The security service of a paved campus needs a driverless outdoor patrol robot for its night rounds. It drives mapped paths by itself and sends guards a zoomed daylight picture and a heat picture. Guards can also listen and speak through it. It must know its position and its heading from satellites, even while it stands still.

People walk on the same paths, lean on the robot and sit on it. It must slow down for obstacles and stop when it touches one. A guard has to be able to halt it by hand and push it aside when it is stranded. It charges between shifts without a person, and a technician must reach its fuses and electronics on site without lifting off the body.

| Need | Target |
|---|---|
| Yearly number | 100 |
| Size, cameras in any position | at most 700 wide, 1,200 long, 1,900 mm high |
| Mass | at most 125 kg |
| Ground clearance | at least 100 mm |
| Patrol speed | at least 1.3 m/s |
| Turning round | within a path 1.5 m wide |
| Patrol on one charge | 8 h |
| Camera height | at least 1.4 m |
| Camera view | all round without unwinding, 80° up and down |
| Speed when touching any obstacle | at most 0.3 m/s |
| Weather | IP55 |
| Handling without damage | 200 N at the camera head, 100 N on an antenna, 800 N on the roof |
| Driven against a post at full thrust, anywhere on its ends | no damage |

The designer's answer:

**What the rounds demand**

I budget 100 kg, so each wheel carries 245 N. Three cases size the robot: turning on the spot on dry asphalt, pushing one corner against a post, and people leaning or sitting on it.

**1. Turning inside 1.5 m**

Steered front wheels lose. At 35° of lock and a 468 mm wheelbase, the turning centre lies 668 mm aside, and the front corner sweeps a circle of about 2.5 m. I drive all four wheels and steer by skidding. The bumper corners then sweep 1.25 m.

The price is scrub. At a friction of 0.8 and a track of 544 mm, each wheel needs 0.8 × 245 × 234/272 × 0.19 = 32 N m.

**2. Four drives in a narrow hull**

Each wheel has a 200 W servo with a brake and a 40:1 reducer. That gives 0.64 × 40 × 0.9 = 23 N m continuously and 45 N m at peak. A turn on the spot is therefore for seconds only, and on patrol the robot turns in arcs. At 75 rpm the 380 mm tyres run at 1.49 m/s.

Opposed straight gearmotors don't fit. Of the permitted 700 mm, tyres take 180, bearing units 210 and two motors 284, which leaves 26 mm for two gearboxes. Right-angle reducers let the motors stand upright, side by side, in a hull 244 mm wide.

Scrub's side force must not reach the gears. A 25 mm axle of tempered 42CrMo4 runs in two 6205 bearings, 34 mm apart, and an Oldham coupling joins it to the reducer. The outer bearing sees (196 × 190 + 245 × 39.5)/34 + 245 = 1.6 kN. A 10 mm aluminium drive plate on each side aligns reducers and bearing housings.

**3. Energy low, electronics dry**

The mean draw is estimated at 150 W. A 25.6 V, 60 Ah battery holds 1,536 Wh, which is 8.2 h with a fifth in reserve. It lies between the axles and leaves through a belly door. Taking it out upward would mean clearing the deck and its electronics, so a change of battery or main fuse needs ramps or jacks. Whether technicians can have them on site is still to be asked of the buyer.

The hull is welded from 2 mm steel. A 3 mm aluminium deck on top carries the electronics. Motors and drivers come out through two openings of 170 × 220 mm in it.

A formed plastic wall is never exactly in place, so the shell doesn't seal sideways. A ledge bonded inside it lands from above on a hollow seal round the deck and squeezes it from 9 to 6 mm. A fan blows filtered air into the bay, which helps to keep dust out; against a water jet the seals must hold alone.

**4. Meeting people slowly**

Seven ultrasonic probes watch front, rear and the right flank. When something is within 1.2 m ahead, the safety relay enforces 0.2 m/s. From 1.5 m/s, 0.2 s of delay takes 0.30 m and a ramp of 2 m/s² takes 0.55 m, so the robot is slow after 0.85 m.

At each end a bar swings back 29 mm on two arms and trips a sensor after 4 mm, at worst 7. At the worst tolerances the stroke is 25 mm, which leaves 18. Stopping from 0.25 m/s would take all of that, by estimate; from 0.2 m/s it takes at most 18 × 0.2/0.25 = 14.4 mm.

The bar moves down as it moves back. Its front stands 110 mm ahead of the pivot and 68 mm below it, so a fixed bar would lock at a friction above 68/110 = 0.62. Plastic sleeves turn on it and roll down the obstacle instead.

Full thrust is 4 × 45/0.19 = 950 N. On one end of the 24 × 3 mm S355 tube, bending and twist together give about 220 MPa, against a yield of 355.

**5. A mast that comes off**

A mast welded to the deck would trap the shell. Mine is a 70 mm square aluminium tube over a 60 × 60 × 4 post, held by four flush M8 screws. Lid and upper housing slide up over them and bare a hatch of 290 × 410 mm.

The mast is as short as the cameras allow: looking straight down, they are still 1.41 m up. With 120 mm more, a push at the head's top would tip the robot at 981 × 0.234/1.66 = 138 N instead of 149.

A push of 200 N at the head's top loads the post most at its cable port: 200 × 1,062/11,000 mm³ = 19 MPa.

**6. A head that gives way**

Both head axes use a small stepper and a 50:1 worm.

| Axis | Needs | Has |
|---|---|---|
| Pan | 0.16 N m to accelerate an estimated 0.04 kg m² at 4 rad/s², plus seal drag, still to be measured | 2 N m running, 2.8 peak |
| Tilt | 1 N m even if 2.5 kg hung 40 mm off the shaft | 2 N m running, 2.8 peak |

A belt drive would need a brake to hold the cameras without power. The worm's lead angle of 3.8° holds them. It would also break when someone pulls on a camera, so each worm wheel is clamped between dry linings: 330 N × 0.35 × 2 × 17 mm = 4 N m. A push of 34 N on a camera pod turns the head. Home switches beyond the clutches restore the count.

A slip ring makes pan endless. Tilt stops at 95° each way.

**7. Heading at standstill**

One antenna gives a heading only while moving. Two stand 661 mm apart on aluminium stalks that reach down into cups on the deck, so the plastic roof doesn't bear a hand's pull alone.

**Making 100 a year**

- Hull, deck and battery tray: laser-cut and bent sheet, which needs no tools of its own.
- Drive plates, housings, axles and the head's bearing parts: milled or turned from stock, with fits that belong together cut in one set-up where possible.
- Shell, upper housing and lid: 3 mm ABS, vacuum formed; this asks for sloping walls and round edges.
- Head covers, hoods and cowl: PA12 printed from powder, which needs no mould for so few pieces.
- Bought: wheels, motors, reducers, drivers, battery, cameras, probes, antennas, computer, radio, loudspeaker, microphone and switchgear.

**Leads**

- The head's leads run inside the mast to one 19-pole plug on the post. Coils give slack for lifting the mast.
- All leads of the shell end in one plug under the hatch.
- The battery leads hang in loops, so the pack can be lowered and then unplugged.

**Assembly and service**

1. Weld and coat the hull; add bumpers, charging contacts and tail switches.
2. Bolt on the drive plates with their reducers, then the axle units.
3. Fit the deck and mast foot, then the wheels and electronics; lower drivers and motors through the deck.
4. Equip the shell on the bench, lower it, close its plug and bolt on the guards.
5. Add upper housing, lid, mast and head.
6. Hang the battery door on four loose screws, slide it home and tighten all ten.

For service, the rear satellite antenna is unscrewed first, because the upper housing can't slide past it.

**Check against the brief**

| Target | Verdict |
|---|---|
| Yearly number | not shown yet: only three forming tools, but the hours of milling, turning and printing for 100 have to be worked out |
| Size | met as drawn: 635 × 1,086 mm, 1,537 high, 1,576 with a sun shield at its highest; the wider track to come makes it 690 wide, and the new length is still to be worked out |
| Mass | to be weighed: budget 100 kg, but the pieces may add up to 113, without the scanners and the larger battery to come |
| Clearance | met: 114 mm under the charging contacts |
| Speed | met in the open: 1.49 m/s; on narrow paths to be tested with the scanners |
| Turning | met as drawn: 1.25 m, above rated torque; the circle must be worked out again once the bars move out |
| 8 h | missed with the scanners to come: the battery lasts 8.2 h at the estimated draw, which leaves 1,536 × 0.8/8 − 150 = 4 W for scanners and ground sensors, so it must grow by what they draw; the 150 W themselves are still to be tested |
| Camera height | met: 1.47 m level, 1.41 m looking down |
| View | met: endless, 95° up and down |
| Touching speed | missed for what is too low or too soft for the probes, which is met at full speed, for whoever steps in less than 0.85 m ahead, and for the flanks in a turn, where no safety field limits the speed. Outdoor safety laser scanners, just above the bars and between the wheels, must watch all round, hold every corner below 0.3 m/s and, for people walking in at 1.6 m/s, reach 1.6 × (0.2 + 1.3/2) = 1.4 m beyond the slowing path. Beside walls their fields may narrow only where nobody can step out; elsewhere they cost patrol speed |
| IP55 | to be tested |
| Push at the head | missed for a steady push: at the head's top, 1.54 m up, the robot tips at about 981 × 0.234/1.54 = 149 N forward or back, and at 981 × 0.272/1.54 = 173 N sideways. Wheelbase and track must grow to 0.60 m, about the most that 90 mm tyres allow within 700 mm, with the bars further out to clear them. The wheel arches would then cut through the shell's ends, which have to be designed anew. At 113 kg the robot then tips at 1,109 × 0.30/1.54 = 216 N and turns with 0.8 × 277 × 0.19 = 42 N m; at 100 kg it would still tip and at 125 the drives' 45 N m would fail, so weight and turning have to be tested |
| Antenna | to be tested; with the antenna pulled at its top, 291 mm above the roof, the stalk sees 54 MPa at its thread (29.1 N m/538 mm³), the roof is unproven |
| Sitter | to be tested; a roof beam sees 800 × 330/4/756 = 87 MPa, the plastic between the beams is unproven |
| Post at full thrust | bar holds; arms and clevises to be tested |

For unattended charging the robot has its contacts, and at 25 A it takes at least 2.4 h; the charging station, and how the robot finds its place on it, aren't designed yet. A stop button halts the robot, and a key lifts the brakes for pushing; the force this takes against four reducers has to be tested.

Cameras, microphone, loudspeaker, radio and satellite receiver are on board. Mapped driving, the pictures and speech over the radio, and the accuracy of position and heading are to be tested.

Other weak spots:

- The main fuse comes out with the battery; the hatch serves the fuse block, the shell's plug and the rear motors. The computer, the control board, the satellite receiver and the front drives lie ahead of it, so for them the shell must still come off, and the brief's need is missed. A second hatch must open over them, with a cover that bears a sitter and keeps out rain, and the roof beams and the beacon need new places.
- Steps are avoided by the map alone. A sensor at each end must watch the ground 0.30 + 1.5²/(2 × 2) = 0.86 m ahead and stop the robot at edges and low obstacles.
- The tyres are the only suspension, so grip and a steady picture on uneven paving have to be tested.
- The peak of 45 N m exceeds the reducer's rated 40, so its short-time rating must be confirmed.

The scanners, the ground sensors, the charging station, the larger battery, the longer wheelbase and wider track, and the second hatch still have to be worked out and aren't in the model below. I hold back its release until all of them are.

design.py (build123d, millimetres) builds the pieces and their assembly, and ends with product, the parts list, where each made piece names the folder of its shop programs. Its other words: bodies: what moves as one, the first standing still; joins: how the copies of a body hold; joints: a tree, each at 0 in the pose drawn; stops: copies that meet at the end of a range; couples: gears, screws, belts and cables; rolls: how it runs on the floor; springs: their two ends; cables: drawn only; order: each copy with the way it comes from, and how far; show: about six seconds of the product at work; along: threaded on before the wire is fixed; yearly: how many are made in a year; spec: the ratings, loads, sizes and flows of such a product; drives: what moves each axis; tools: tool points with their payload; unit: two parts of one bought reducer or screw. Part 1 of 5:

FILE: design.py
"""Outdoor security patrol robot: four driven wheels, skid steering, a mast with a two-pod pan-tilt camera."""

import functools
import math

from build123d import *

# The front is -y and the robot's left is +x. Turned outlines are lists of (diameter, z).

SIDES = (1, -1)
BASE = (Align.CENTER, Align.CENTER, Align.MIN)
UP, DOWN, LEFT, RIGHT, FORE, AFT = (0, 0, 1), (0, 0, -1), (1, 0, 0), (-1, 0, 0), (0, -1, 0), (0, 1, 0)
PITCH = {3: 0.5, 4: 0.7, 5: 0.8, 6: 1.0, 8: 1.25, 10: 1.5}
CLEAR = {3: 3.4, 4: 4.5, 5: 5.5, 6: 6.6, 8: 9, 10: 11}
CLINCH_HOLE, LEAD_IN = 8.7, 0.5
EDGE_BREAK = 0.3  # milled round the plates that are too large to tumble; their edges are drawn square

# Seals
PANEL_GASKET_T, PANEL_GASKET_GAP = 1.5, 1.25  # flat rubber under bought fittings, free and squeezed
FOAM_T, FOAM_GAP, LIP_T = 6, 4, 3  # closed-cell foam, free and squeezed; rubber lips
GROOVE_W, GROOVE_DEPTH = 2.7, 1.5  # face grooves for O-rings of 2 mm cord
HOUSING_RING, FLANGE_RING, PLATE_RING, BASE_RING = 80, 120, 125, 140  # their bores

# Wheels
TYRE_R, TYRE_W, RIM_R, BEAD_R, BEAD_W = 190, 90, 119, 102, 64  # 3.50-8 tyre on an 8 x 2.50 rim
AXLE_Y, AXLE_Z = 234, TYRE_R
RIM_DISC, RIM_WINDOWS, WHEEL_PCD, TREAD_BLOCKS = 10, 10, 90, 36

# Hull
HULL_X, HULL_T, HULL_BOTTOM, HULL_TOP = 122, 2, 130, 415
HULL_IN, FLOOR, HULL_RIM = HULL_X - HULL_T, HULL_BOTTOM + HULL_T, HULL_TOP - FOAM_GAP
CHIN_Y, KNEE_Z, NOSE_Y, NOSE_Z = 414, 252, 455, 322
HULL_HALF = [(CHIN_Y - HULL_T / 2, HULL_BOTTOM + HULL_T / 2), (CHIN_Y - HULL_T / 2, KNEE_Z), (NOSE_Y - HULL_T / 2, NOSE_Z), (NOSE_Y - HULL_T / 2, HULL_RIM)]
HULL_LINE = [(-y, z) for y, z in reversed(HULL_HALF)] + HULL_HALF  # the middle of the belly sheet
DRIVER_HOLES = (84, 40)
BULKHEAD_Y, BULKHEAD_H, WINDOW_RISE = 183, 275, 12
RAIL, RAIL_WALL = 30, 3  # angle bar
RAIL_X = HULL_X + RAIL / 2
DECK_T, DECK_X, DECK_R, DECK_BOLTS_Y = 3, 270, 30, (-420, -230, 230, 420)
DECK = HULL_TOP + DECK_T
DECK_PORT, DECK_PORT_Y, EDGING, GROMMET_HOLE = (170, 220, 20), 305, 2.5, 10  # motors and drivers come out through an edged opening over each end bay
DECK_SEAL, DECK_SEAL_GAP = (12, 9), 6  # hollow D profile on the deck's rim: width, free height; its height under the shell's ledge
BLIND_NUT, STANDOFF = (6.35, 7.5, 6), (4.2, 8)  # closed toward the wheels: hole in the deck, length below it, depth of thread; hole, depth of thread
LEDGE_Z, LEDGE_LAP, POST_PLAY = DECK + DECK_SEAL_GAP, 13, 3  # the ledge reaches so far over the deck, and clears the shell posts by so much
DRAINS_Y, DRAIN_D = (-330, 380), 12
BATTERY = (172, 330, 215)  # group 31 case; it comes out downward on its door
DOOR, DOOR_T, DOOR_OPENING, DOOR_GASKET_T, DOOR_GAP = (236, 408), 4, (185, 356), 2, 1.6
DOOR_SCREWS = [*((side * 106, y) for side in SIDES for y in (-192, -64, 64, 192)), (0, -192), (0, 192)]
HANGERS, KEYHOLE_D, KEYHOLE_SLIDE = (1, 2, 5, 6), 11.5, 8  # the door hangs by keyholes on these four of its screws
DOOR_Z = HULL_BOTTOM - DOOR_GAP
TRAY_LIP, TRAY_PLAY, MEMBER_Y, MEMBER_W, MEMBER_H, PAD_T, PAD_SQUEEZE = 25, 3, 140, 40, 18, 10, 3
BATTERY_TOP = DOOR_Z + HULL_T + BATTERY[2]
MEMBER_Z = BATTERY_TOP + PAD_T - PAD_SQUEEZE
POLE_X, POLE_Y, POLE_H = 30, 85, 8
STRAP_W, STRAP_T, STRAP_SLOT = 25, 1.2, (27, 4, 14)  # slot in the tray's lips: length, width, height
TERMINAL_COVER, TERMINAL_COVER_Y, COVER_APRON, COVER_T = (92, 84, 40), 62, 100, 2
STRAP_LOOP = (12, 26, 1.6)  # on the terminal cover: its breadth, the width and height of its opening
ISOLATOR_X, ISOLATOR_Z, DOCK_Y, DOCK_HOLES = 52, 180, 325, (100, 40)
FUSE_D, FUSE_DEPTH, FUSE_Z = 12, 30, 152  # holder of the brake release's fuse, under the charging socket

# Wheel drive; z runs outward from the side of the hull
PLATE_L, PLATE_T, PLATE_UP, PLATE_DOWN = 650, 10, 95, AXLE_Z - HULL_BOTTOM
PLATE_BOLTS = [(x, y) for x in (-310, -150, 150, 310) for y in (-44, 80)]
RING_RISE, PLATE_POCKET, PLATE_DRAIN = 8, (270, 136, 6), (12, 2)  # middle of the back's O-ring above the axle; pocket in the back and its drain
RATIO, REDUCER_PILOT, REDUCER_PCD, MOTOR_AXIS, MOTOR_SEAT = 40, 40, 52, -86, 55  # size 60 right-angle reducer
MOTOR_PILOT, MOTOR_PCD, MOTOR_FLANGE, MOTOR_L, BRAKE_L, ENCODER_L = 50, 70, 7, 85, 35, 22  # 60 mm servo flange
SPIGOT_D, RECESS, HOUSING_PCD = 76, 3, 100
INNER_BEARING, OUTER_BEARING, BEARING_W, HOUSING_END = 69, 103, 15, 126  # 6205 bearings
AXLE_SEAT, HEAD_SEAT, WORM_SEAT, JOURNAL = 51.98, 36.98, 15.99, 25.01  # N7 seats for 6205, 6805 and F625; k5 journal for 6205
HEAD_JOURNAL, SLIP_BORE, GRIND_STOCK = 24.98, 25, 0.2  # the thin 6805 bearings slide on and are bonded; what else slides on; left on the diameter for the grinder
COLLAR, HUB_START, WHEEL_FACE, HUB_END, AXLE_END = OUTER_BEARING + BEARING_W, 132, 150, 162, 189
COUPLING_D, COUPLING_START, COUPLING_END, DISC_D, DISC_L = 38, 5.3, 35.3, 32, 22  # Oldham coupling: a clamp hub on the reducer, a floating disc, a tenon on the axle
TENON_W, TENON_H, TENON_PLAY, DISC_FLOAT = 10, 8, 0.05, 0.3
CLAMP_SLIT, CLAMP_X, CLAMP_SEAT, CLAMP_Z, CLAMP_NOTCH = 2.5, -12.5, 6, (17, 28.5), (8, 9)
DISC_START = COUPLING_END + DISC_FLOAT
STUB_START, STUB_END, CLIP_GROOVE = DISC_START + DISC_L + DISC_FLOAT - TENON_H, 66, (23.9, 1.3)  # groove for DIN 471 25 x 1.2
SHAFT_KEY, HUB_KEY, KEY_FLOORS = (5, 5), (8, 7, 22, 146), {5: 4, 8: 8.5}  # DIN 6885 keys: width, height, length, middle; their floors from the axis
HOUSING_OUT = [(SPIGOT_D - 1.04, 7.5), (SPIGOT_D - 0.04, 8), (SPIGOT_D - 0.04, PLATE_T), (117, PLATE_T), (118, PLATE_T + 0.5), (118, 19.5), (117, 20), (80, 20), (74, 23), (70, HOUSING_END - 1), (68, HOUSING_END)]
HOUSING_IN = [(65, 7.5), (64, 8), (64, 15), (54, 20), (54, INNER_BEARING - 2), (AXLE_SEAT, INNER_BEARING), (AXLE_SEAT, INNER_BEARING + BEARING_W), (46, INNER_BEARING + BEARING_W), (46, OUTER_BEARING), (AXLE_SEAT, OUTER_BEARING), (AXLE_SEAT, HOUSING_END - 0.5), (53, HOUSING_END)]
AXLE_IN = [(23, STUB_START), (24, STUB_START + 0.5), (24, STUB_END), (JOURNAL, STUB_END + 0.5), (JOURNAL, COLLAR), (30, COLLAR), (32, COLLAR + 1)]
AXLE_OUT = [(32, HUB_START - 0.5), (31, HUB_START), (24.98, HUB_START), (24.98, HUB_END - 2.5), (23.98, HUB_END - 2), (16, HUB_END - 2), (16, AXLE_END - 1.5), (13, AXLE_END)]
AXLE_RELIEF = (13, HUB_END - 2, HUB_END + 2.15)
HUB_WINDOW_D, HUB_WINDOW_R = 24, 40
HUB_OUT = [(43, HUB_START), (44, HUB_START + 0.5), (44, WHEEL_FACE - 10), (113, WHEEL_FACE - 10), (114, WHEEL_FACE - 9.5), (114, WHEEL_FACE - 0.5), (113, WHEEL_FACE), (43.9, WHEEL_FACE), (43.9, HUB_END - 1), (41.9, HUB_END)]

# Bumpers; f runs forward from the pivot
# The bar gives 29, at worst 25, and trips after 4, at worst 7; the other 18 cover the 14.4 that the robot needs to stop from 0.2 m/s. The safety relay enforces that speed while anything is within 1.2 m.
PIVOT_F, PIVOT_Z, ARM_X, ARM_T, ARM_R, BUMPER_SWING = 19, 230, 98, 15, 10, 20
HEEL_LAND, BACK_LAND, ARM_RELIEF = 15, 23, 0.8  # the arm's two stops begin so far from the pivot; between them its back stands off the clevis
BAR_D, BAR_WALL, BAR_L, BAR_F, BAR_DROP = 24, 3, 610, 94, 68
ROLLER_D, ROLLER_WALL, ROLLER_PLAY, ARM_EYE = 32, 3.6, 1.25, 30  # sleeves that turn on the bar, so that it rolls down what it meets; they have room to grow in the sun
BAR_PIN, BAR_PIN_BORE = (6, 32), 3.6  # ISO 8752; its chamfers stand out of the arm's eye, so that it bears on the whole wall
ROD_D, ROD_PLAY, BUSH_D, BUSH_L, BUSH_FLANGE = 12, 0.08, 14, 8, (18, 1)  # polymer bushes in the arms
CLEVIS_W, CLEVIS_F, CLEVIS_Z, CLEVIS_SLOT, CLEVIS_SCREWS = 30, 12, (-26, 20), ARM_T + 2 * BUSH_FLANGE[1] + 0.4, (-18, -3)
ROD_GROOVE = ARM_X + CLEVIS_W / 2 + 0.2
SPRING_D, SPRING_WIRE, SPRING_COILS, SPRING_SEAT, SPRING_FREE, SPRING_POCKET = 11, 1.4, 22, 46, 81, 12  # 27 N each at rest
SWITCH_D, SWITCH_RISE, SWITCH_GAP, SWITCH_IN = 8, 13, 0.9, 30  # a sensor in each clevis sees the arm's heel only while the bar is out
SWITCH_RELIEF = (13, 3)  # width and depth of the pocket that keeps the clevis's steel away from the sensor's face

# Body shell, upper housing and lid
WALL, DRAFT, SHELL_R = 3, 1, 22
SHELL_X, SHELL_Y, SHOULDER_Z, SKIRT_Z, NOSE_SKIRT_Z = 280, 472, 524, 298, 322
TOP_X, TOP_FRONT, TOP_REAR, TOP_Z = 232, -350, 414, 584
ARCH_Z, ARCH_R, TRIM_IN, TRIM_OUT, TRIM_T, TRIM_BRIDGE = 215, 206, 202, 232, 3, 16
LAMP_X, LAMP_Z, SONAR_X, SONAR_Z, MARKER_Y, MARKER_Z, SPEAKER_Z = 206, 449, 238, 349, -372, 472, 445
LAMP_D, EYE_D, SONAR_D, MARKER_D, SPEAKER_D, BUTTON_D = 32, 22, 18, 10, 25, 22  # threaded barrels
SONAR_THREAD, SONAR_BOSS, SONAR_OUTLET, SONAR_DEPTH = 9, 8, 12, 15  # behind the shell's face: end of the barrel; diameter, lead and end of the outlet boss
SONAR_HUB, SONAR_HUB_AT, SONAR_HUB_PITCH, SONAR_LANE = (110, 36, 20), (-100, 495), 12, -34  # inside the right flank; where the middle sonars' leads rise
STALK_X, STALK_Y, STALK_H, STALK_D, STALK_BORE, STALK_FOOT, STALK_PORT = 202, (-282, 379), 232, 25, 10, (36, 8), 196
STALK_LEG, STALK_LEG_D, STALK_OUTLET, CUP_FLOOR = 150, 18, -110, 15  # each stalk runs on down into a cup on the deck
BEACON_AT, BEACON_D, BEACON_PCD, BEACON_LEAD, WHIP_AT = (-134, -168), 92, 64, (68, 15), (-STALK_X, STALK_Y[1])  # its lead: to the grommet, height
VENT_D, VENT_PITCH, VENT_Z, VENT_BORE, VENT_DEPTH, VENT_HOOD = 48, 68, 462, 42, 14, (64, 26)  # three air outlets in the tail
HATCH = (290, 410, 175)  # service opening under the upper housing: width, length, middle
PILLARS = [(x, y) for x in (-100, 100) for y in (80, 280)]
PILLAR_D, LID_POST_H = 16, 40
BEAMS_Y, BEAM, BEAM_WALL, BEAM_L, PROP_X = (-225, -47), 20, 2, 420, 165  # they carry the front of the roof
HOUSE_Z, HOUSE_TOP, BEAM_Z = TOP_Z + FOAM_GAP, 697, TOP_Z - WALL - FOAM_GAP - BEAM
PILLAR_H, PROP_H = HOUSE_TOP - WALL - DECK, BEAM_Z - DECK
HOUSE_FOOT, HOUSE_HEAD = (178, -50, 402), (152, 12, 340)  # half width, front, rear
LID_Z, LID_TOP = HOUSE_TOP + 4, HOUSE_TOP + LID_POST_H + WALL
LID_FOOT, LID_HEAD, HOUSE_R = (143, 25, 330), (132, 55, 308), 9
FAN_Y, FAN_HOLES, FAN_BORE, BUTTON_Z, RESET_OFFSET = 235, 71.5, 76, 650, 70  # 80 mm fan
COWL_FLANGE, COWL_NECK, COWL_CAP, COWL_MAT = 90, (64, 20), (88, 14, 31), 12  # over the fan; neck: bore, height; cap: bore, lower edge, underside

# Guards
GUARD_D, GUARD_WALL, GUARD_W, GUARD_H, GUARD_R, GUARD_F = 16, 1.5, 582, 107, 32, 30
UPRIGHT_X, UPRIGHT_BOLT, UPRIGHT_DEPTH, UPRIGHT_SINK = 128, 24, 14, 7
POST_W, POST_T, POST_Z = 40, 8, (-64, 36)

# Mast
MAST, MAST_WALL, MAST_R, MAST_Y, MAST_BOTTOM, MAST_TOP, MAST_BOLTS_Z = 70, 3, 5, 105, 660, 1285, (765, 835)
STUMP, STUMP_WALL, STUMP_R, STUMP_TOP, STUMP_PORT, STUMP_PORT_Z = 60, 4, 4, 885, 25, 475
POST_CAP, POST_CAP_T, MAST_SOCKET_D, MAST_PLUG_D, MAST_PLUG_H = 56, 6, 20, 23, 52  # the post's cap carries an M23 socket for all the mast's leads
MAST_BOLT_SINK = (13, 18)  # the bolts lie flush, so that the seals of lid and housing slide over them: hole and countersink
CRUSH_TUBE, CRUSH_L, MAST_ROOM = 20, MAST - 2 * MAST_WALL - 0.1, 5  # the mast stands on two cross tubes of the post, faced to suit its bore; round it in lid and housing
FOOT_L, FOOT_T, FOOT_BOLTS = 160, 10, 130
MAST_COVER, MAST_COVER_Z, MAST_COVER_SCREW = (58, 185, 28, 117), 1118, 74  # width, length, height, length of its face
COVER_FACE = (46, 20)  # width of that face at its lower and upper end
COVER_LAND = 1.5  # its slopes end on an upright rim of this height
SOUND_PORT = (7, -56, 6)  # in the cover's left side: diameter, along, height
SOUND_WAY, SOUND_WAY_X, SOUND_MOUTH = (12, 8), 15, 10.5  # width and height; their roofs end bluntly, so far from the cover's lower end
HEAD_PLATE, HEAD_PLATE_R, HEAD_PLATE_T, MAST_PLATE_T, TIE_SQUARE, HEAD_RECESS = 152, 8, 8, 6, 122, 1.5
COLLAR_D, COLLAR_BORE, COLLAR_GAP = 130, 118, 32
HEAD_Z = MAST_TOP + MAST_PLATE_T + COLLAR_GAP + HEAD_PLATE_T

# Head; z runs up from the top of the head plate
PAN_ANGLE, TILT_Z, SEAM_Z = 11, 141, 48
WEB_Z, STEP_Z, BOSS_Z, PAN_BEARINGS = 38, 56, 82, (41, 75)  # 6805 bearings
PAN_SEAL, PAN_SEAL_Z, SEAL_LEDGE = (120, 130, 5), 50.5, (124, 1.5)  # lip seal between two ledges of the covers; it runs on the base's step
PAN_BASE_OUT = [(147, -HEAD_RECESS), (147.9, -1), (147.9, 1), (143, SEAM_Z - 1.5), (141, SEAM_Z - 0.5), (PAN_SEAL[0], SEAM_Z + 0.5), (PAN_SEAL[0], STEP_Z - 1), (PAN_SEAL[0] - 1, STEP_Z), (46, STEP_Z), (46, BOSS_Z - 0.5), (45, BOSS_Z)]
PAN_BASE_IN = [(138, -HEAD_RECESS), (137, -1), (137, WEB_Z), (38, WEB_Z), (HEAD_SEAT, WEB_Z + 0.5), (HEAD_SEAT, PAN_BEARINGS[0] + 7), (33, PAN_BEARINGS[0] + 7), (33, PAN_BEARINGS[1]), (HEAD_SEAT, PAN_BEARINGS[1]), (HEAD_SEAT, BOSS_Z - 0.5), (38, BOSS_Z)]
BASE_SCREW_R, SLIP_RING_R, HEAD_BOARD_R, HEAD_BOARD_D, HEAD_BOARD_GAP, HEAD_PORT = 54, 17.5, 40, 94, 8, (-45, 26)
PLATFORM_Z, PLATFORM_T, PLATFORM_D, SPINDLE_PCD, SPINDLE_BORE, SPINDLE_END = 90, 6, 124, 36, 12, 5
SPINDLE_OUT = [(24, SPINDLE_END), (HEAD_JOURNAL, SPINDLE_END + 0.5), (HEAD_JOURNAL, BOSS_Z), (28.5, BOSS_Z), (28.5, BOSS_Z + 1), (47, BOSS_Z + 1), (48, BOSS_Z + 1.5), (48, PLATFORM_Z), (19.9, PLATFORM_Z), (19.9, PLATFORM_Z + 3.5), (18.9, PLATFORM_Z + 4)]
ROTOR_BUSH, BUSH_SEAT = (10.5, 16, 8), SPINDLE_END + 8.5  # a sponge bush turns the slip ring and lets it float
MODULE, WHEEL_TEETH, WORM_PD, GEAR_FACE, BACKLASH = 0.8, 50, 12, 8, 0.05  # each pair is run in on the bench
# Each worm wheel lies between two dry linings, which a wave spring presses with 330 N: it slips at 4 N m, 200 N on a tooth, when the head is pushed.
CLUTCH_D, CLUTCH_FLATS, CLUTCH_FLANGE, LINING, CLUTCH_PLATE, CLUTCH_NUT_T = 30, 28, (38, 9), (30.5, 38, 1), (40, 2), 5  # M30 x 1.5
WAVE_SPRING, WAVES, WAVE_GAP, WAVE_PRESS = (31, 38, 0.8), 4, 3, 0.2  # bore, outside, thickness; its fitted height, and how far it presses in
KEEPER_PLATE, KEEPER_DROP, KEEPER_BORE = (20, 27, 3), 17, 13  # it lies on the whole flange of the worm's bearing
WORM_LEAD, LEAD_ANGLE = math.pi * MODULE, math.degrees(math.atan(MODULE / WORM_PD))
WORM_CENTRES, WORM_OD, WORM_ROOT, WORM_GAP = (MODULE * WHEEL_TEETH + WORM_PD) / 2, WORM_PD + 2 * MODULE, WORM_PD - 2.5 * MODULE, 0.53
WORM_HALF, WORM_HUB, WORM_END, WORM_BORE_END, WORM_SCREW_Z = 7, 12, 18.5, 1, 15.2
WORM_CHAMFER = 2  # at 45 degrees on both ends of the thread, to below its root
WORM_AXIS, STEPPER_FACE, STEPPER_HOLES, BRACKET_T, BRACKET_EAR, BRACKET_FAR = 19, 22.5, 26, 3, (20, 10), -15  # NEMA 14 face
DOWEL, DOWEL_Z, DOWEL_SLOT = (3, 8), 17, 4  # two dowels set each worm's centre distance: one in a hole of the bracket, one in a slot along the worm
TILT_GEAR_X, CHEEK_X, CHEEK_T, CHEEK_R, CHEEK_FOOT, CHEEK_SCREW_Y, COVER_SCREW_Y = 20, 48, 10, 28, 18, 10, 23.5
TILT_RANGE, STOP_D, STOP_X, STOP_PIN, STOP_LUG, STOP_R = 95, 4, -43, 20, 16, 23  # a pin in the shaft meets two in the right cheek
STOP_SEAT = STOP_D - 0.02  # press fit for the three pins, ISO 2338 m6
SHAFT_HALF, SHAFT_BORE, SHAFT_SLOT = 81, 16, (-8, 24, 10)  # cable slot: middle, length, width
PAN_HOME_Z, PAN_HOME_PORT, TILT_HOME_X, HOME_L = 63, 35, -32, 36
BARREL_R, BARREL_X, NECK_R, NECK_BLEND, COVER_WALL, SEAM_GAP = 65, 69, 68, 12, 3, 0.4
SEAM_SCREW_R, SEAM_SCREW_Z, SEAM_SCREW_ANGLE, SEAM_SEAT, SEAM_POCKET = 61, 83, 45, 6, 6.6  # two screws in the neck, two high in the barrel, in grooves on both sides of the seam
POD_X, POD_D, POD_FLAT, POD_BORE, POD_REAR, POD_FRONT, POD_FLOOR = 119, 94, 41, 72, -65, 55, 5
BEZEL_T, BEZEL_SPIGOT, BEZEL_APERTURE, WINDOW_D, EYE_GLASS_D, WINDOW_T = 8, 5, 42, 70, 50, 2
BEZEL_SCREWS = [(x, y) for x in (-21, 21) for y in (-36, 36)]
LEDS, LED_R, LED_HOLE, CAGE_Y, CAGE_L, CAGE_GAP, BOARD_T = 12, 30, 6, 29, 70, 3, 1.6
POD_HUB_D, POD_HUB_T, POD_HUB_PCD = 44, 8, 35
POD_RING_SEAT, DIMPLE = (27.3, 2), 11  # recess for an O-ring 25 x 1.5; floor of the set screws' dimples, from the axis
SHIELD_R, SHIELD_T, SHIELD_RISE, SHIELD_DROP, SHIELD_REAR, SHIELD_NOSE, SHIELD_SCREW, SHIELD_NOTCH = 46, 1.5, 8, 32, -74, (62, 88), 40, 25

# Equipment on the deck: (x, y), size; each unit is screwed down from above at two opposite corners
EQUIPMENT = {
    "Computer": ((-20, -122), (180, 130, 44)),
    "Inertial unit": ((-85, -15), (40, 50, 28)),
    "Satellite receiver": ((215, -137), (64, 100, 32)),
    "Router": ((-215, 65), (64, 100, 30)),
    "Fuse block": ((195, 285), (70, 140, 40)),
    "Converter": ((215, 120), (64, 110, 30)),
    "Safety relay": ((-215, 190), (70, 100, 30)),
    "Contactor": ((-215, 314), (60, 70, 40)),
    "Shell socket": ((70, -10), (80, 60, 30)),
}
SOCKET_Z, SOCKET_L, CORNER_NOTCH, CORNER_FOOT = 18, 8, 11, 3
RELAY_SOCKETS = [("state", "front bumper", "front driver"), ("head", "fields", "front speed"), ("button", "reset", "rear speed"), ("rear bumper", "release", "rear driver")]
SOCKETS = {  # face, and the place along it
    "Computer": {"position": (LEFT, -15), "supply": (LEFT, 30), "serial": (RIGHT, -44), "router": (RIGHT, -15), "head": (AFT, -22), "microphone": (AFT, -5), "eye": (AFT, 13), "sound": (AFT, 27)},
    "Inertial unit": {"data": (RIGHT, 0)},
    "Satellite receiver": {"data": (RIGHT, 0), "front": (AFT, -10), "rear": (AFT, 10)},
    "Router": {"data": (FORE, 15), "supply": (LEFT, 30), "thermal": (LEFT, -10), "whip": (LEFT, -40)},
    "Fuse block": {"minus": (RIGHT, 13), "drives": (RIGHT, 29), "plus": (RIGHT, 45), "charge": (RIGHT, 61), "converter": (FORE, 20), "relay": (FORE, -10)},
    "Converter": {"in": (AFT, 0), "router": (RIGHT, 35), "computer": (FORE, -14), "board": (FORE, 0)},
    "Safety relay": {"supply": (LEFT, 0), "coil": (AFT, 0), **{name: (UP, (22 - 22 * i, 20 * j - 30)) for j, row in enumerate(RELAY_SOCKETS) for i, name in enumerate(row)}},
    "Contactor": {"coil": (FORE, 0), "front": (LEFT, -16), "in": (LEFT, 0), "rear": (LEFT, 16)},
    "Shell socket": {**{name: (AFT, 13 * k - 30) for k, name in enumerate(("fields", "right lamp", "beacon", "sonar", "left lamp"))}, "front": (LEFT, -10), "rear": (LEFT, 10), "sound": (RIGHT, -12), "eye": (RIGHT, 2), "whip": (RIGHT, 18)},
}
AERIALS, SMA = [(0, -30), (0, 0), (0, 30)], (6.35, 8, 0.706)  # on the router, two for 4G and one for Wi-Fi; their studs 1/4-36
PLUG_H, PLUG_SCREWS, PLUG_PITCH = 25, [(32, 0), (-32, 0)], 16  # one plug takes all the shell's leads; it is reached through the hatch
PLUG_LEADS = {"left lamp": (1, -1), "eye": (1, 0), "front": (1, 1), "beacon": (0, -1), "rear": (0, 0), "sound": (0, 1), "right lamp": (-1, -1), "sonar": (-1, 0), "whip": (-1, 1)}
CONTROL_AT, CONTROL_BOARD, CONTROL_HOLES, CONTROL_GAP = (-205, -135), (130, 80), (120, 70), 9
CONTROL_PLUGS = {"left lamp": (45, -32), "sonar": (24, -32), "front driver": (2, -32), "beacon": (-22, -32), "right lamp": (-45, -32), "supply": (47, 32), "computer": (31, 32), "rear driver": (14, 32), "inertial": (-4, 32), "head": (-24, 32), "fan": (-45, 32), "relay": (-56, 0)}
HEAD_PLUGS = {"mast": (0, -24), "pan motor": (-26, 20), "pan home": (-36, 2), "slip ring": (0, 22), "stop": (-16, -20)}
RING_PLUG = (-LED_R, 0)


def at(point, way=UP, across=None):
    """The place whose z points that way."""
    return Plane(origin=point, z_dir=way, x_dir=across).location


def ring_of(count, radius, start=0):
    return [(radius * math.cos(math.radians(start + 360 * k / count)), radius * math.sin(math.radians(start + 360 * k / count))) for k in range(count)]


def corners(width, length):
    return [(i * width / 2, j * length / 2) for i in SIDES for j in SIDES]


def on_end(x, z, end=-1):
    """A place on the shell's front (-1) or rear wall, z outward."""
    lean = math.radians(DRAFT)
    return at((x, end * (SHELL_Y + (SHOULDER_Z - z) * math.tan(lean)), z), (0, end * math.cos(lean), math.sin(lean)), (-end, 0, 0))


def on_flank(y, z, side=1):
    lean = math.radians(DRAFT)
    return at((side * (SHELL_X + (SHOULDER_Z - z) * math.tan(lean)), y, z), (side * math.cos(lean), 0, math.sin(lean)), (0, side, 0))


def on_slope(end):
    """The middle of the hull's sloping panel, on its inner face, z inward."""
    (y0, z0), (y1, z1) = HULL_HALF[1:3]
    return at((0, end * (y0 + y1) / 2, (z0 + z1) / 2), (0, -end * (z1 - z0), y1 - y0), (end, 0, 0)) * Pos(0, 0, HULL_T / 2)


def on_housing_rear(z):
    run, rise = HOUSE_FOOT[2] - HOUSE_HEAD[2], HOUSE_TOP - HOUSE_Z
    return at((0, HOUSE_FOOT[2] - run * (z - HOUSE_Z) / rise, z), (0, rise, run), RIGHT)


def section(points):
    """Half the section of a turned piece."""
    with BuildSketch(Plane.XZ) as sketch:
        Polygon(*[(d / 2, z) for d, z in points], align=None)
    return sketch.sketch


def strip(points, thickness, radius, plane):
    """The section of a bent sheet, from its middle line."""
    with BuildSketch(plane) as sketch:
        with BuildLine():
            FilletPolyline(*points, radius=radius + thickness / 2)
        trace(line_width=thickness)
    return sketch.sketch


def rod(d, z0, z1, mode=Mode.ADD):
    with Locations((0, 0, min(z0, z1))):
        Cylinder(d / 2, abs(z1 - z0), align=BASE, mode=mode)


def bore(d, z0, z1):
    rod(d, z0, z1, Mode.SUBTRACT)


def block(width, length, z0, z1, mode=Mode.ADD):
    with Locations((0, 0, min(z0, z1))):
        Box(width, length, abs(z1 - z0), align=BASE, mode=mode)


def lead_in(d, z, way=1):
    """A chamfer at the mouth of a seat that opens that way along z."""
    with Locations(at((0, 0, z - way * LEAD_IN), (0, 0, way))):
        Cone(d / 2, d / 2 + LEAD_IN, LEAD_IN, align=BASE, mode=Mode.SUBTRACT)


def ring_groove(inside, *places):
    """Face grooves for an O-ring of that bore, at places whose z points out of the face."""
    with BuildSketch(*places) as rings:
        Circle(inside / 2 + GROOVE_W)
        Circle(inside / 2, mode=Mode.SUBTRACT)
    extrude(rings.sketch, amount=-GROOVE_DEPTH, mode=Mode.SUBTRACT)


def blind_thread(m, depth):
    """A tapped hole down from z = 0, with the drilled length under it."""
    bore(m, 0, -depth)
    bore(round(m - PITCH[m], 1), 0, -depth - 3 * PITCH[m])


def countersink(d, mouth):
    """A cone of 90 degrees down from z = 0 into a hole."""
    Cone(d / 2, mouth / 2, (mouth - d) / 2, align=(Align.CENTER, Align.CENTER, Align.MAX), mode=Mode.SUBTRACT)


def holes(d, points):
    with Locations(*points):
        Circle(d / 2, mode=Mode.SUBTRACT)


def hexagon(flats, z0, z1, mode=Mode.ADD):
    with BuildSketch(Plane.XY.offset(z0)) as sketch:
        RegularPolygon(flats / 2, 6, major_radius=False)
    extrude(sketch.sketch, amount=z1 - z0, mode=mode)


def faceted(levels, radius, wall=0):
    """A body with flat sides and round edges through levels of (z, half width, front, rear), run out below the first."""
    (z0, *a), (z1, *b) = levels[:2]
    levels = [(z0 - 3 * radius, *(u - (v - u) * 3 * radius / (z1 - z0) for u, v in zip(a, b))), *levels[1:]]
    with BuildPart() as part:
        with BuildSketch(Plane.YZ):
            Polygon(*[(rear, z) for z, _, _, rear in levels], *[(front, z) for z, _, front, _ in reversed(levels)], align=None)
            offset(amount=-radius, kind=Kind.INTERSECTION)
        extrude(amount=600, both=True)
        with BuildSketch(Plane.XZ):
            Polygon(*[(x, z) for z, x, _, _ in levels], *[(-x, z) for z, x, _, _ in reversed(levels)], align=None)
            offset(amount=-radius, kind=Kind.INTERSECTION)
        extrude(amount=600, both=True, mode=Mode.INTERSECT)
        offset(amount=radius - wall, kind=Kind.ARC)
    return part.part


SKIRT_FLARE = (SHOULDER_Z - SKIRT_Z) * math.tan(math.radians(DRAFT))
SHELL_LEVELS = [(SKIRT_Z, SHELL_X + SKIRT_FLARE, -SHELL_Y - SKIRT_FLARE, SHELL_Y + SKIRT_FLARE), (SHOULDER_Z, SHELL_X, -SHELL_Y, SHELL_Y), (TOP_Z, TOP_X, TOP_FRONT, TOP_REAR)]
HOUSE_LEVELS = [(HOUSE_Z, *HOUSE_FOOT), (HOUSE_TOP, *HOUSE_HEAD)]
LID_LEVELS = [(LID_Z, *LID_FOOT), (LID_TOP, *LID_HEAD)]
RAIL_HALF = round(on_end(0, HULL_TOP, 1).position.Y - WALL - POST_T, 1)
FOOT_HOLES = corners(2 * RAIL_X, FOOT_BOLTS)
GUARD_BOLTS = corners(2 * UPRIGHT_X, 2 * UPRIGHT_BOLT)

# Places that several pieces share
WHEELS = {"front left": (1, -1), "front right": (-1, -1), "rear left": (1, 1), "rear right": (-1, 1)}
FLANKS = [at((side * HULL_X, 0, AXLE_Z), (side, 0, 0), (0, side, 0)) for side in SIDES]
HUBS = [at((side * HULL_X, end * AXLE_Y, AXLE_Z), (side, 0, 0), (0, side, 0)) for side, end in WHEELS.values()]
MOTORS = [at((side * (HULL_X + MOTOR_AXIS), end * AXLE_Y, AXLE_Z + MOTOR_SEAT), UP, (end, 0, 0)) for side, end in WHEELS.values()]
SLOPES = [on_slope(-1), on_slope(1)]
PIVOTS = [at((0, end * (CHIN_Y + PIVOT_F), PIVOT_Z), (0, end, 0), (-end, 0, 0)) for end in (-1, 1)]  # z forward, y up
ARMS = [pivot * at((x, 0, 0), RIGHT, UP) for pivot in PIVOTS for x in (ARM_X, -ARM_X)]  # x forward, y up
GUARDS = [on_end(0, LAMP_Z, end) for end in (-1, 1)]
LAMPS = [on_end(side * LAMP_X, LAMP_Z) for side in SIDES]
SONARS = [*(on_end(x, SONAR_Z) for x in (SONAR_X, 0, -SONAR_X)), on_flank(0, LAMP_Z, -1) * Rot(0, 0, -90), *(on_end(x, SONAR_Z, 1) for x in (-SONAR_X, 0, SONAR_X))]  # the rear three
SONAR_HUB_SEAT = on_flank(*SONAR_HUB_AT, -1) * Pos(0, 0, -WALL)
MARKERS = [on_flank(MARKER_Y, MARKER_Z, side) for side in SIDES]
SPEAKER, BUTTON = on_flank(0, SPEAKER_Z), on_housing_rear(BUTTON_Z)
RESET = BUTTON * Pos(RESET_OFFSET, 0)
VENTS = [on_end(k * VENT_PITCH, VENT_Z, 1) for k in (-1, 0, 1)]
PROPS = [(side * PROP_X, y) for y in BEAMS_Y for side in SIDES]
STALK_HOLES = [Pos(STALK_X, y, TOP_Z) for y in STALK_Y]
STALKS = [hole * Pos(0, 0, PANEL_GASKET_GAP) for hole in STALK_HOLES]
BEACON, WHIP = Pos(*BEACON_AT, TOP_Z), Pos(*WHIP_AT, TOP_Z)
BEACON_PORT = BEACON * Pos(BEACON_LEAD[0], 0)
ISOLATOR, RELEASE, INLET = (at((k * ISOLATOR_X, CHIN_Y, ISOLATOR_Z), AFT, RIGHT) for k in (1, 0, -1))
RELEASE_FUSE = at((-ISOLATOR_X / 2, CHIN_Y, FUSE_Z), AFT, RIGHT)
DRAINS = [at((0, y, HULL_BOTTOM), DOWN) for y in DRAINS_Y]
MAST_FACE = at((0, MAST_Y - MAST / 2, MAST_COVER_Z), FORE, LEFT)
CONTROL = Pos(*CONTROL_AT, DECK + CONTROL_GAP) * Rot(0, 0, -90)
HEAD = Pos(0, MAST_Y, HEAD_Z)
HEAD_BOARD = HEAD * at((0, 0, HEAD_RECESS - HEAD_PLATE_T - HEAD_BOARD_GAP), DOWN, LEFT)
PAN = HEAD * Rot(0, 0, PAN_ANGLE)
TILT = PAN * Pos(0, 0, TILT_Z)
TILT_ENDS = [TILT * at((0, 0, 0), (side, 0, 0), (0, side, 0)) for side in SIDES]  # z outward, y up
WORMS = [HEAD * at((WORM_CENTRES, 0, WEB_Z - WORM_AXIS), AFT, LEFT), TILT * at((TILT_GEAR_X, 0, -WORM_CENTRES), FORE, LEFT)]
WORM_TURNS = [worm * Rot(0, 0, angle) for worm, angle in zip(WORMS, (180 - WHEEL_TEETH * PAN_ANGLE, 90))]  # in mesh with the wheel
GEARS = [PAN * at((0, 0, WEB_Z - WORM_AXIS), DOWN, LEFT), TILT * at((TILT_GEAR_X, 0, 0), LEFT, DOWN)]
PODS = [TILT * at((side * POD_X, 0, 0), FORE, LEFT) for side in SIDES]  # z forward, y up
POD_HUBS = [end * Pos(0, 0, POD_X - POD_FLAT - POD_HUB_T) * Rot(0, 0, turn) for end, turn in zip(TILT_ENDS, (90, 0))]
RING_Z = POD_FRONT - BEZEL_SPIGOT - CAGE_GAP - BOARD_T
CAGE_Z = RING_Z - CAGE_L


# Hull and frame


CHINS = [pivot * Pos(0, 0, -PIVOT_F) for pivot in PIVOTS]
BELLY_HOLES = [  # place on the outer face, diameter
    *((chin * Pos(side * ARM_X, y), CLEAR[6]) for chin in CHINS for side in SIDES for y in CLEVIS_SCREWS),
    *((chin * Pos(side * ARM_X, -BAR_DROP), CLEAR[4]) for chin in CHINS for side in SIDES),
    *((slope * Pos(x, y, -HULL_T) * Rot(180, 0, 0), CLEAR[4]) for slope in SLOPES for x, y in corners(*DRIVER_HOLES)),
    *((place, BUTTON_D + 0.5) for place in (ISOLATOR, RELEASE, INLET)),
    (RELEASE_FUSE, FUSE_D + 0.5),
    *((place, DRAIN_D + 0.5) for place in DRAINS),
    *((at((x, DOCK_Y + y, HULL_BOTTOM), DOWN), CLEAR[4]) for x, y in corners(*DOCK_HOLES)),
    (at((0, DOCK_Y, HULL_BOTTOM), DOWN), 16.5),
    *((at((x, y, HULL_BOTTOM), DOWN), CLINCH_HOLE) for x, y in DOOR_SCREWS),
]
SWITCHES = [chin * Pos(side * ARM_X, SWITCH_RISE) for chin in CHINS for side in SIDES]
SWITCH_HOLES = [(place, SWITCH_D + 0.5) for place in SWITCHES]  # close to the knee, so drilled after bending


def make_belly():
    with BuildPart() as part:
        extrude(strip(HULL_LINE, HULL_T, HULL_T, Plane.YZ), amount=HULL_IN, both=True)
        for place, d in BELLY_HOLES + SWITCH_HOLES:
            with Locations(place):
                bore(d, 1, -HULL_T - 1)
        with BuildSketch(Plane.XY.offset(HULL_BOTTOM)):
            RectangleRounded(*DOOR_OPENING, 6)
        extrude(amount=HULL_T, mode=Mode.SUBTRACT)
    return part.part


def hull_side_flat():
    with BuildSketch() as flat:
        Polygon(*[(y, min(z, HULL_RIM - HULL_T / 2)) for y, z in HULL_LINE], align=None)
        offset(amount=HULL_T / 2, kind=Kind.INTERSECTION)
        fillet(flat.vertices().group_by(Axis.Y)[0], 2 * HULL_T)
        with Locations(*[(end * AXLE_Y, AXLE_Z + WINDOW_RISE) for end in SIDES]):  # windows for the reducers
            RectangleRounded(68, 94, 4, mode=Mode.SUBTRACT)
        holes(CLINCH_HOLE, [(x, AXLE_Z + y) for x, y in PLATE_BOLTS])
    return flat.sketch


def make_hull_side():
    with BuildPart() as part:
        extrude(hull_side_flat(), amount=HULL_T)
    return part.part


def bulkhead_flat():
    with BuildSketch() as flat:
        Rectangle(2 * HULL_IN, BULKHEAD_H, align=(Align.CENTER, Align.MIN))
        chamfer(flat.vertices().group_by(Axis.Y)[0], 10)
        with Locations((0, BULKHEAD_H)):
            RectangleRounded(200, 230, 15, mode=Mode.SUBTRACT)
        holes(100, [(0, 90)])
    return flat.sketch


def make_bulkhead():
    with BuildPart() as part:
        extrude(bulkhead_flat(), amount=HULL_T)
    return part.part


RAIL_HOLES = [*((y, CLEAR[6]) for y in DECK_BOLTS_Y), *((way * (MAST_Y + end * FOOT_BOLTS / 2), CLEAR[8]) for way in SIDES for end in SIDES)]  # alike from both ends, for either side


def make_rail():
    with BuildPart() as part:
        with BuildSketch(Plane.XZ):
            Polygon((0, 0), (RAIL, 0), (RAIL, RAIL_WALL), (RAIL_WALL, RAIL_WALL), (RAIL_WALL, RAIL), (0, RAIL), align=None)
        extrude(amount=RAIL_HALF, both=True)
        for y, d in RAIL_HOLES:
            with Locations((RAIL / 2, y)):
                bore(d, 0, RAIL_WALL)
    return part.part


def shell_post_flat():
    with BuildSketch() as flat:
        with Locations((0, sum(POST_Z) / 2)):
            RectangleRounded(POST_W, POST_Z[1] - POST_Z[0], 4)
    return flat.sketch


def make_shell_post():
    with BuildPart() as part:
        extrude(shell_post_flat(), amount=POST_T)
        with Locations((0, UPRIGHT_BOLT), (0, -UPRIGHT_BOLT)):
            bore(6, 0, POST_T)
    return part.part


TRAY_HALF = [(size + TRAY_PLAY + HULL_T) / 2 for size in BATTERY[:2]]  # to the middle of its lips
TRAY_LIP_L, TRAY_WINDOW = [size - 8 for size in BATTERY[:2]], (110, 270, 15)
TRAY_LINES = [[(-half, TRAY_LIP), (-half, HULL_T / 2), (half, HULL_T / 2), (half, TRAY_LIP)] for half in TRAY_HALF]


def make_battery_tray():
    with BuildPart() as part:
        for line, length, plane in zip(TRAY_LINES, reversed(TRAY_LIP_L), (Plane.XZ, Plane.YZ)):
            extrude(strip(line, HULL_T, HULL_T, plane), amount=length / 2, both=True)
        with BuildSketch():
            RectangleRounded(*TRAY_WINDOW)
        extrude(amount=HULL_T, mode=Mode.SUBTRACT)
        with BuildSketch(Plane.YZ):
            with Locations((0, STRAP_SLOT[2])):
                Rectangle(*STRAP_SLOT[:2])
        extrude(amount=BATTERY[0], both=True, mode=Mode.SUBTRACT)
    return part.part


def door_flat(opening=False):
    with BuildSketch() as flat:
        RectangleRounded(*DOOR, 12)
        holes(CLEAR[6], DOOR_SCREWS)
        with Locations(*[DOOR_SCREWS[k] for k in HANGERS]), Locations((0, KEYHOLE_SLIDE)):
            Circle(KEYHOLE_D / 2, mode=Mode.SUBTRACT)
            Rectangle(CLEAR[6], KEYHOLE_SLIDE, align=(Align.CENTER, Align.MAX), mode=Mode.SUBTRACT)
        if opening:
            RectangleRounded(*DOOR_OPENING, 6, mode=Mode.SUBTRACT)
    return flat.sketch


def make_battery_door():
    with BuildPart() as part:
        extrude(door_flat(), amount=DOOR_T)
    return part.part


def make_door_gasket():
    with BuildPart() as part:
        extrude(door_flat(opening=True), amount=DOOR_GASKET_T)
    return part.part


def make_terminal_cover():  # a hood over both poles and the main fuse; the strap runs through a loop on its apron, which carries the battery's socket
    width, length, height = TERMINAL_COVER
    with BuildPart() as part:
        block(width, length, 0, height)
        fillet(part.edges().group_by(Axis.Z)[-1].filter_by(Axis.Y), 2 * COVER_T)
        with Locations((0, -COVER_T)):
            block(width - 2 * COVER_T, length, 0, height - COVER_T, Mode.SUBTRACT)
        with Locations((0, -(length + COVER_APRON) / 2 + COVER_T)):
            block(width, COVER_APRON + 2 * COVER_T, 0, COVER_T)
        with Locations((0, -TERMINAL_COVER_Y)):
            block(STRAP_LOOP[0], STRAP_LOOP[1] + 2 * COVER_T, COVER_T, 2 * COVER_T + STRAP_LOOP[2])
            block(STRAP_LOOP[0], STRAP_LOOP[1], COVER_T, COVER_T + STRAP_LOOP[2], Mode.SUBTRACT)
    return part.part


MEMBER_LINE = [(side * (MEMBER_W - HULL_T) / 2, z) for side, z in ((-1, MEMBER_H), (-1, HULL_T / 2), (1, HULL_T / 2), (1, MEMBER_H))]


def make_cross_member():
    with BuildPart() as part:
        extrude(strip(MEMBER_LINE, HULL_T, HULL_T, Plane.XZ), amount=HULL_IN, both=True)
    return part.part


def battery_pad_flat():
    with BuildSketch() as flat:
        RectangleRounded(MEMBER_W - 4 * HULL_T, BATTERY[0] - 20, 3)
    return flat.sketch


def make_battery_pad():
    with BuildPart() as part:
        extrude(battery_pad_flat(), amount=PAD_T)
    return part.part


def corner_screws(name):
    width, length, _ = EQUIPMENT[name][1]
    return [(side * (width - CORNER_NOTCH) / 2, side * (length - CORNER_NOTCH) / 2) for side in SIDES]


EQUIPMENT_SCREWS = [(x + u, y + v) for name, ((x, y), _) in EQUIPMENT.items() for u, v in corner_screws(name)]
CONTROL_SCREWS = [(CONTROL_AT[0] + x, CONTROL_AT[1] + y) for x, y in corners(*CONTROL_HOLES[::-1])]
DECK_PORTS = [(0, end * DECK_PORT_Y) for end in (-1, 1)]
DECK_BOLTS = [(side * RAIL_X, y) for side in SIDES for y in DECK_BOLTS_Y]
CUPS = [(STALK_X, y) for y in STALK_Y]


def deck_flat():
    with BuildSketch() as flat:
        RectangleRounded(2 * DECK_X, 2 * NOSE_Y, DECK_R)
        with Locations(*DECK_PORTS):
            RectangleRounded(*DECK_PORT, mode=Mode.SUBTRACT)
        holes(CLEAR[6], DECK_BOLTS)
        holes(CLEAR[8], [(x, MAST_Y + y) for x, y in FOOT_HOLES])
        holes(BLIND_NUT[0], EQUIPMENT_SCREWS)
        holes(CLEAR[6], CUPS + PILLARS + PROPS)
        holes(STANDOFF[0], CONTROL_SCREWS)
    return flat.sketch


def make_deck():
    with BuildPart() as part:
        extrude(deck_flat(), amount=DECK_T)
    return part.part


def hull_gasket_flat():
    """Under the deck, on the rim of the hull."""
    with BuildSketch() as flat:
        Rectangle(2 * HULL_X, 2 * NOSE_Y)
        RectangleRounded(2 * HULL_X - 20, 2 * NOSE_Y - 20, 5, mode=Mode.SUBTRACT)
    return flat.sketch


def make_hull_gasket():
    with BuildPart() as part:
        extrude(hull_gasket_flat(), amount=FOAM_T)
    return part.part


# Wheel drive

PLATE_AXLES, PLATE_RINGS = ([(end * AXLE_Y, rise) for end in SIDES] for rise in (0, RING_RISE))
PLATE_MIDDLE = (PLATE_UP - PLATE_DOWN) / 2
REDUCER_SCREWS, HOUSING_SCREWS = ring_of(4, REDUCER_PCD / 2, 45), ring_of(4, HOUSING_PCD / 2, 45)
MOTOR_SCREWS, WHEEL_BOLTS = ring_of(4, MOTOR_PCD / 2, 45), ring_of(4, WHEEL_PCD / 2, 45)


def drive_plate_flat():
    with BuildSketch() as flat:
        with Locations((0, PLATE_MIDDLE)):
            RectangleRounded(PLATE_L, PLATE_UP + PLATE_DOWN, 6)
    return flat.sketch

def make_drive_plate():
    """Its lower edge is the robot's jacking point."""
    with BuildPart() as part:
        extrude(drive_plate_flat(), amount=PLATE_T)
        with Locations(*PLATE_BOLTS):
            bore(CLEAR[6], 0, PLATE_T)
        with Locations(*PLATE_AXLES):
            bore(REDUCER_PILOT, 0, PLATE_T)
            bore(SPIGOT_D, PLATE_T - RECESS, PLATE_T)
            lead_in(SPIGOT_D, PLATE_T)
            with Locations(*REDUCER_SCREWS):
                bore(CLEAR[5], 0, PLATE_T)
            with Locations(*HOUSING_SCREWS):
                bore(6, 0, PLATE_T)
        ring_groove(HOUSING_RING, *[Pos(x, y, PLATE_T) for x, y in PLATE_AXLES])
        ring_groove(PLATE_RING, *[at((x, y, 0), DOWN) for x, y in PLATE_RINGS])
        with BuildSketch():
            with Locations((0, PLATE_MIDDLE)):
                RectangleRounded(*PLATE_POCKET[:2], 12)
        extrude(amount=PLATE_POCKET[2], mode=Mode.SUBTRACT)
        with Locations((0, -PLATE_DOWN)):
            block(PLATE_DRAIN[0], PLATE_DOWN, 0, PLATE_DRAIN[1], Mode.SUBTRACT)
    return part.part


def make_bearing_housing():
    with BuildPart() as part:
        revolve(section(HOUSING_OUT + HOUSING_IN[::-1]), axis=Axis.Z)
        with Locations(*HOUSING_SCREWS):
            bore(CLEAR[6], PLATE_T, 2 * PLATE_T)
    return part.part


def relief(d, z0, z1):
    """The section of a groove, down to that diameter."""
    return section([(d, z0), (d + 6, z0), (d + 6, z1), (d, z1)])


def clip_groove(z0):
    return relief(CLIP_GROOVE[0], z0, z0 + CLIP_GROOVE[1])


def tenon(place):
    """Cuts the end of a round down to a tenon along x, with a lead-in; the place's z points out of the end."""
    half = (TENON_W - TENON_PLAY) / 2
    with BuildSketch(Plane(place * at((0, 0, 0), LEFT, AFT))) as cheeks:
        for side in SIDES:
            Polygon(*[(side * y, z) for y, z in ((half - LEAD_IN, 0), (half, -LEAD_IN), (half, -TENON_H), (COUPLING_D, -TENON_H), (COUPLING_D, 0))[::side]], align=None)
    extrude(cheeks.sketch, amount=COUPLING_D, both=True, mode=Mode.SUBTRACT)


def make_axle():
    with BuildPart() as part:
        revolve(section([(0, STUB_START), *AXLE_IN, *AXLE_OUT, (0, AXLE_END)]), axis=Axis.Z)
        revolve(relief(*AXLE_RELIEF), axis=Axis.Z, mode=Mode.SUBTRACT)
        revolve(clip_groove(INNER_BEARING - CLIP_GROOVE[1]), axis=Axis.Z, mode=Mode.SUBTRACT)
        tenon(at((0, 0, STUB_START), DOWN, LEFT))
        width, height, length, middle = HUB_KEY
        with BuildSketch(Plane(at((KEY_FLOORS[width], 0, middle), LEFT, UP))):
            SlotOverall(length, width)
        extrude(amount=height, mode=Mode.SUBTRACT)
    return part.part


def chamfered_bore(d, z0, z1, size=0.5):
    return [(d + 2 * size, z0), (d, z0 + size), (d, z1 - size), (d + 2 * size, z1)]


def chamfered_round(d, z0, z1, size=0.5):
    return [(d - 2 * size, z0), (d, z0 + size), (d, z1 - size), (d - 2 * size, z1)]


def keyway_reach(key):
    return KEY_FLOORS[key[0]] + key[1] + 0.3


def keyway(key, z0, z1):
    with Locations((keyway_reach(key) / 2, 0)):
        block(keyway_reach(key), key[0], z0, z1, Mode.SUBTRACT)


COUPLING_TOP, CLAMP_SCREWS = COUPLING_END + TENON_H, [at((CLAMP_X, CLAMP_SEAT, z), AFT) for z in CLAMP_Z]


def make_coupling():
    with BuildPart() as part:
        revolve(section(chamfered_round(COUPLING_D, COUPLING_START, COUPLING_TOP) + chamfered_bore(14, COUPLING_START, COUPLING_TOP)[::-1]), axis=Axis.Z)
        keyway(SHAFT_KEY, COUPLING_START, COUPLING_TOP)
        tenon(at((0, 0, COUPLING_TOP), UP, AFT))
        with Locations((-COUPLING_D / 2, 0)):
            block(COUPLING_D, CLAMP_SLIT, COUPLING_START, COUPLING_TOP, Mode.SUBTRACT)
        with BuildSketch(*[Plane(at((CLAMP_X - CLAMP_NOTCH[0] / 2, CLAMP_SEAT, z), AFT, LEFT)) for z in CLAMP_Z]):
            SlotCenterToCenter(*CLAMP_NOTCH)
        extrude(amount=COUPLING_D, mode=Mode.SUBTRACT)
        with Locations(*CLAMP_SCREWS):
            bore(CLEAR[5], -CLAMP_SEAT, 0)
            bore(5, -COUPLING_D, 0)
    return part.part


def make_coupling_disc():
    with BuildPart() as part:
        revolve(section([(0, 0), *chamfered_round(DISC_D, 0, DISC_L), (0, DISC_L)]), axis=Axis.Z)
        block(TENON_W, DISC_D + 2, 0, TENON_H + DISC_FLOAT, Mode.SUBTRACT)
        block(DISC_D + 2, TENON_W, DISC_L - TENON_H - DISC_FLOAT, DISC_L, Mode.SUBTRACT)
    return part.part


HUB_WINDOWS = ring_of(4, HUB_WINDOW_R)


def make_hub():
    with BuildPart() as part:
        revolve(section(HUB_OUT + chamfered_bore(25, HUB_START, HUB_END)[::-1]), axis=Axis.Z)
        keyway(HUB_KEY, HUB_START, HUB_END)
        with Locations(*WHEEL_BOLTS):
            bore(10, HUB_START, WHEEL_FACE)
        with Locations(*HUB_WINDOWS):
            bore(HUB_WINDOW_D, HUB_START, WHEEL_FACE)
    return part.part


# Bumpers and guards


def bumper_arm_flat():
    """The heel lies on the clevis at rest, the raked back at full swing."""
    swing, knee = math.radians(BUMPER_SWING), BAR_DROP - ARM_R
    back = knee * math.tan(swing) - ARM_R / math.cos(swing)
    crown, land = Vector(1, math.tan(swing / 2)) * (ARM_RELIEF - ARM_R), Vector(-ARM_R, -BACK_LAND).rotate(Axis.Z, BUMPER_SWING)
    with BuildSketch() as flat:
        Polygon((-ARM_R, CLEVIS_Z[1]), (-ARM_R, HEEL_LAND), crown, land, (back, -knee), (back, -BAR_DROP - ARM_R), (BAR_F, -BAR_DROP - ARM_R), (BAR_F, -knee), (back + 2 * ARM_R, -knee), (ARM_R + 2, 0), (ARM_R + 2, CLEVIS_Z[1]), align=None)
        fillet([v for v in flat.vertices() if (abs(v.Y + knee) < 0.1 and back + 1 < v.X < BAR_F - 1) or (v.Y > 1 and v.X > 0)], 8)
        fillet([v for v in flat.vertices() if v.X < 0 and -ARM_R < v.Y < 0], 3 * ARM_R)
        with Locations((BAR_F, -BAR_DROP)):
            Circle(ARM_EYE / 2)
    return flat.sketch


BAR_SEAT = BAR_D + 0.25


def make_bumper_arm():
    with BuildPart() as part:
        extrude(bumper_arm_flat(), amount=ARM_T / 2, both=True)
        bore(BUSH_D, -ARM_T, ARM_T)
        with Locations((BAR_F, -BAR_DROP)):
            bore(BAR_SEAT, -ARM_T, ARM_T)
        with Locations(at((BAR_F, -BAR_DROP, 0), AFT)):
            bore(BAR_PIN[0], -ARM_EYE, ARM_EYE)
        with Locations(at((0, -BAR_DROP, 0), LEFT)):
            bore(SPRING_POCKET, 0, SPRING_SEAT)
    return part.part


def make_bumper_bar():
    with BuildPart() as part:
        rod(BAR_D, -BAR_L / 2, BAR_L / 2)
        bore(BAR_D - 2 * BAR_WALL, -BAR_L / 2, BAR_L / 2)
        with Locations(*[at((0, 0, side * ARM_X), AFT) for side in SIDES]):
            bore(BAR_PIN[0], -BAR_D, BAR_D)
    return part.part


MIDDLE_ROLLER_L, END_ROLLER_L = 2 * (ARM_X - ROLLER_PLAY) - ARM_T, BAR_L / 2 - ARM_X - ARM_T / 2 - 2 * ROLLER_PLAY


def roller(length):
    with BuildPart() as part:
        rod(ROLLER_D, -length / 2, length / 2)
        bore(ROLLER_D - 2 * ROLLER_WALL, -length / 2, length / 2)
    return part.part


def make_middle_roller():
    return roller(MIDDLE_ROLLER_L)


def make_end_roller():
    return roller(END_ROLLER_L)


def switch_relief():
    """Round the sensor's face and out at the top; the heel lands beside it."""
    with BuildSketch() as flat:
        with Locations((CLEVIS_Z[1], 0)):
            SlotCenterToCenter(2 * (CLEVIS_Z[1] - SWITCH_RISE), SWITCH_RELIEF[0])
    return flat.sketch


def make_clevis():
    with BuildPart() as part:
        with Locations(((CLEVIS_F - PIVOT_F) / 2, sum(CLEVIS_Z) / 2)):
            Box(CLEVIS_F + PIVOT_F, CLEVIS_Z[1] - CLEVIS_Z[0], CLEVIS_W)
        with Locations((CLEVIS_F, 0)):
            Box(2 * (CLEVIS_F + ARM_R), 100, CLEVIS_SLOT, mode=Mode.SUBTRACT)
        bore(ROD_D, -CLEVIS_W, CLEVIS_W)
        with Locations(*[at((0, y, 0), RIGHT) for y in CLEVIS_SCREWS]):
            bore(6, ARM_R, PIVOT_F)
        with Locations(at((0, SWITCH_RISE, 0), RIGHT)):  # M8 x 1
            bore(SWITCH_D, ARM_R, PIVOT_F)
        with BuildSketch(Plane.YZ.offset(-ARM_R)):
            add(switch_relief())
        extrude(amount=-SWITCH_RELIEF[1], mode=Mode.SUBTRACT)
    return part.part


ROD_HALF, E_GROOVE = ROD_GROOVE + 4, (9, 1.3)  # groove for DIN 6799 9


def make_bumper_rod():
    with BuildPart() as part:
        revolve(section([(0, -ROD_HALF), *chamfered_round(ROD_D - ROD_PLAY, -ROD_HALF, ROD_HALF), (0, ROD_HALF)]), axis=Axis.Z)
        for end in SIDES:
            revolve(relief(E_GROOVE[0], end * ROD_GROOVE, end * (ROD_GROOVE + E_GROOVE[1])), axis=Axis.Z, mode=Mode.SUBTRACT)
    return part.part


def make_bumper_spring():  # its coils as a plain tube
    with BuildPart() as part:
        rod(SPRING_D, 0, PIVOT_F + SPRING_SEAT)
        bore(SPRING_D - 2 * SPRING_WIRE, 0, PIVOT_F + SPRING_SEAT)
    return part.part
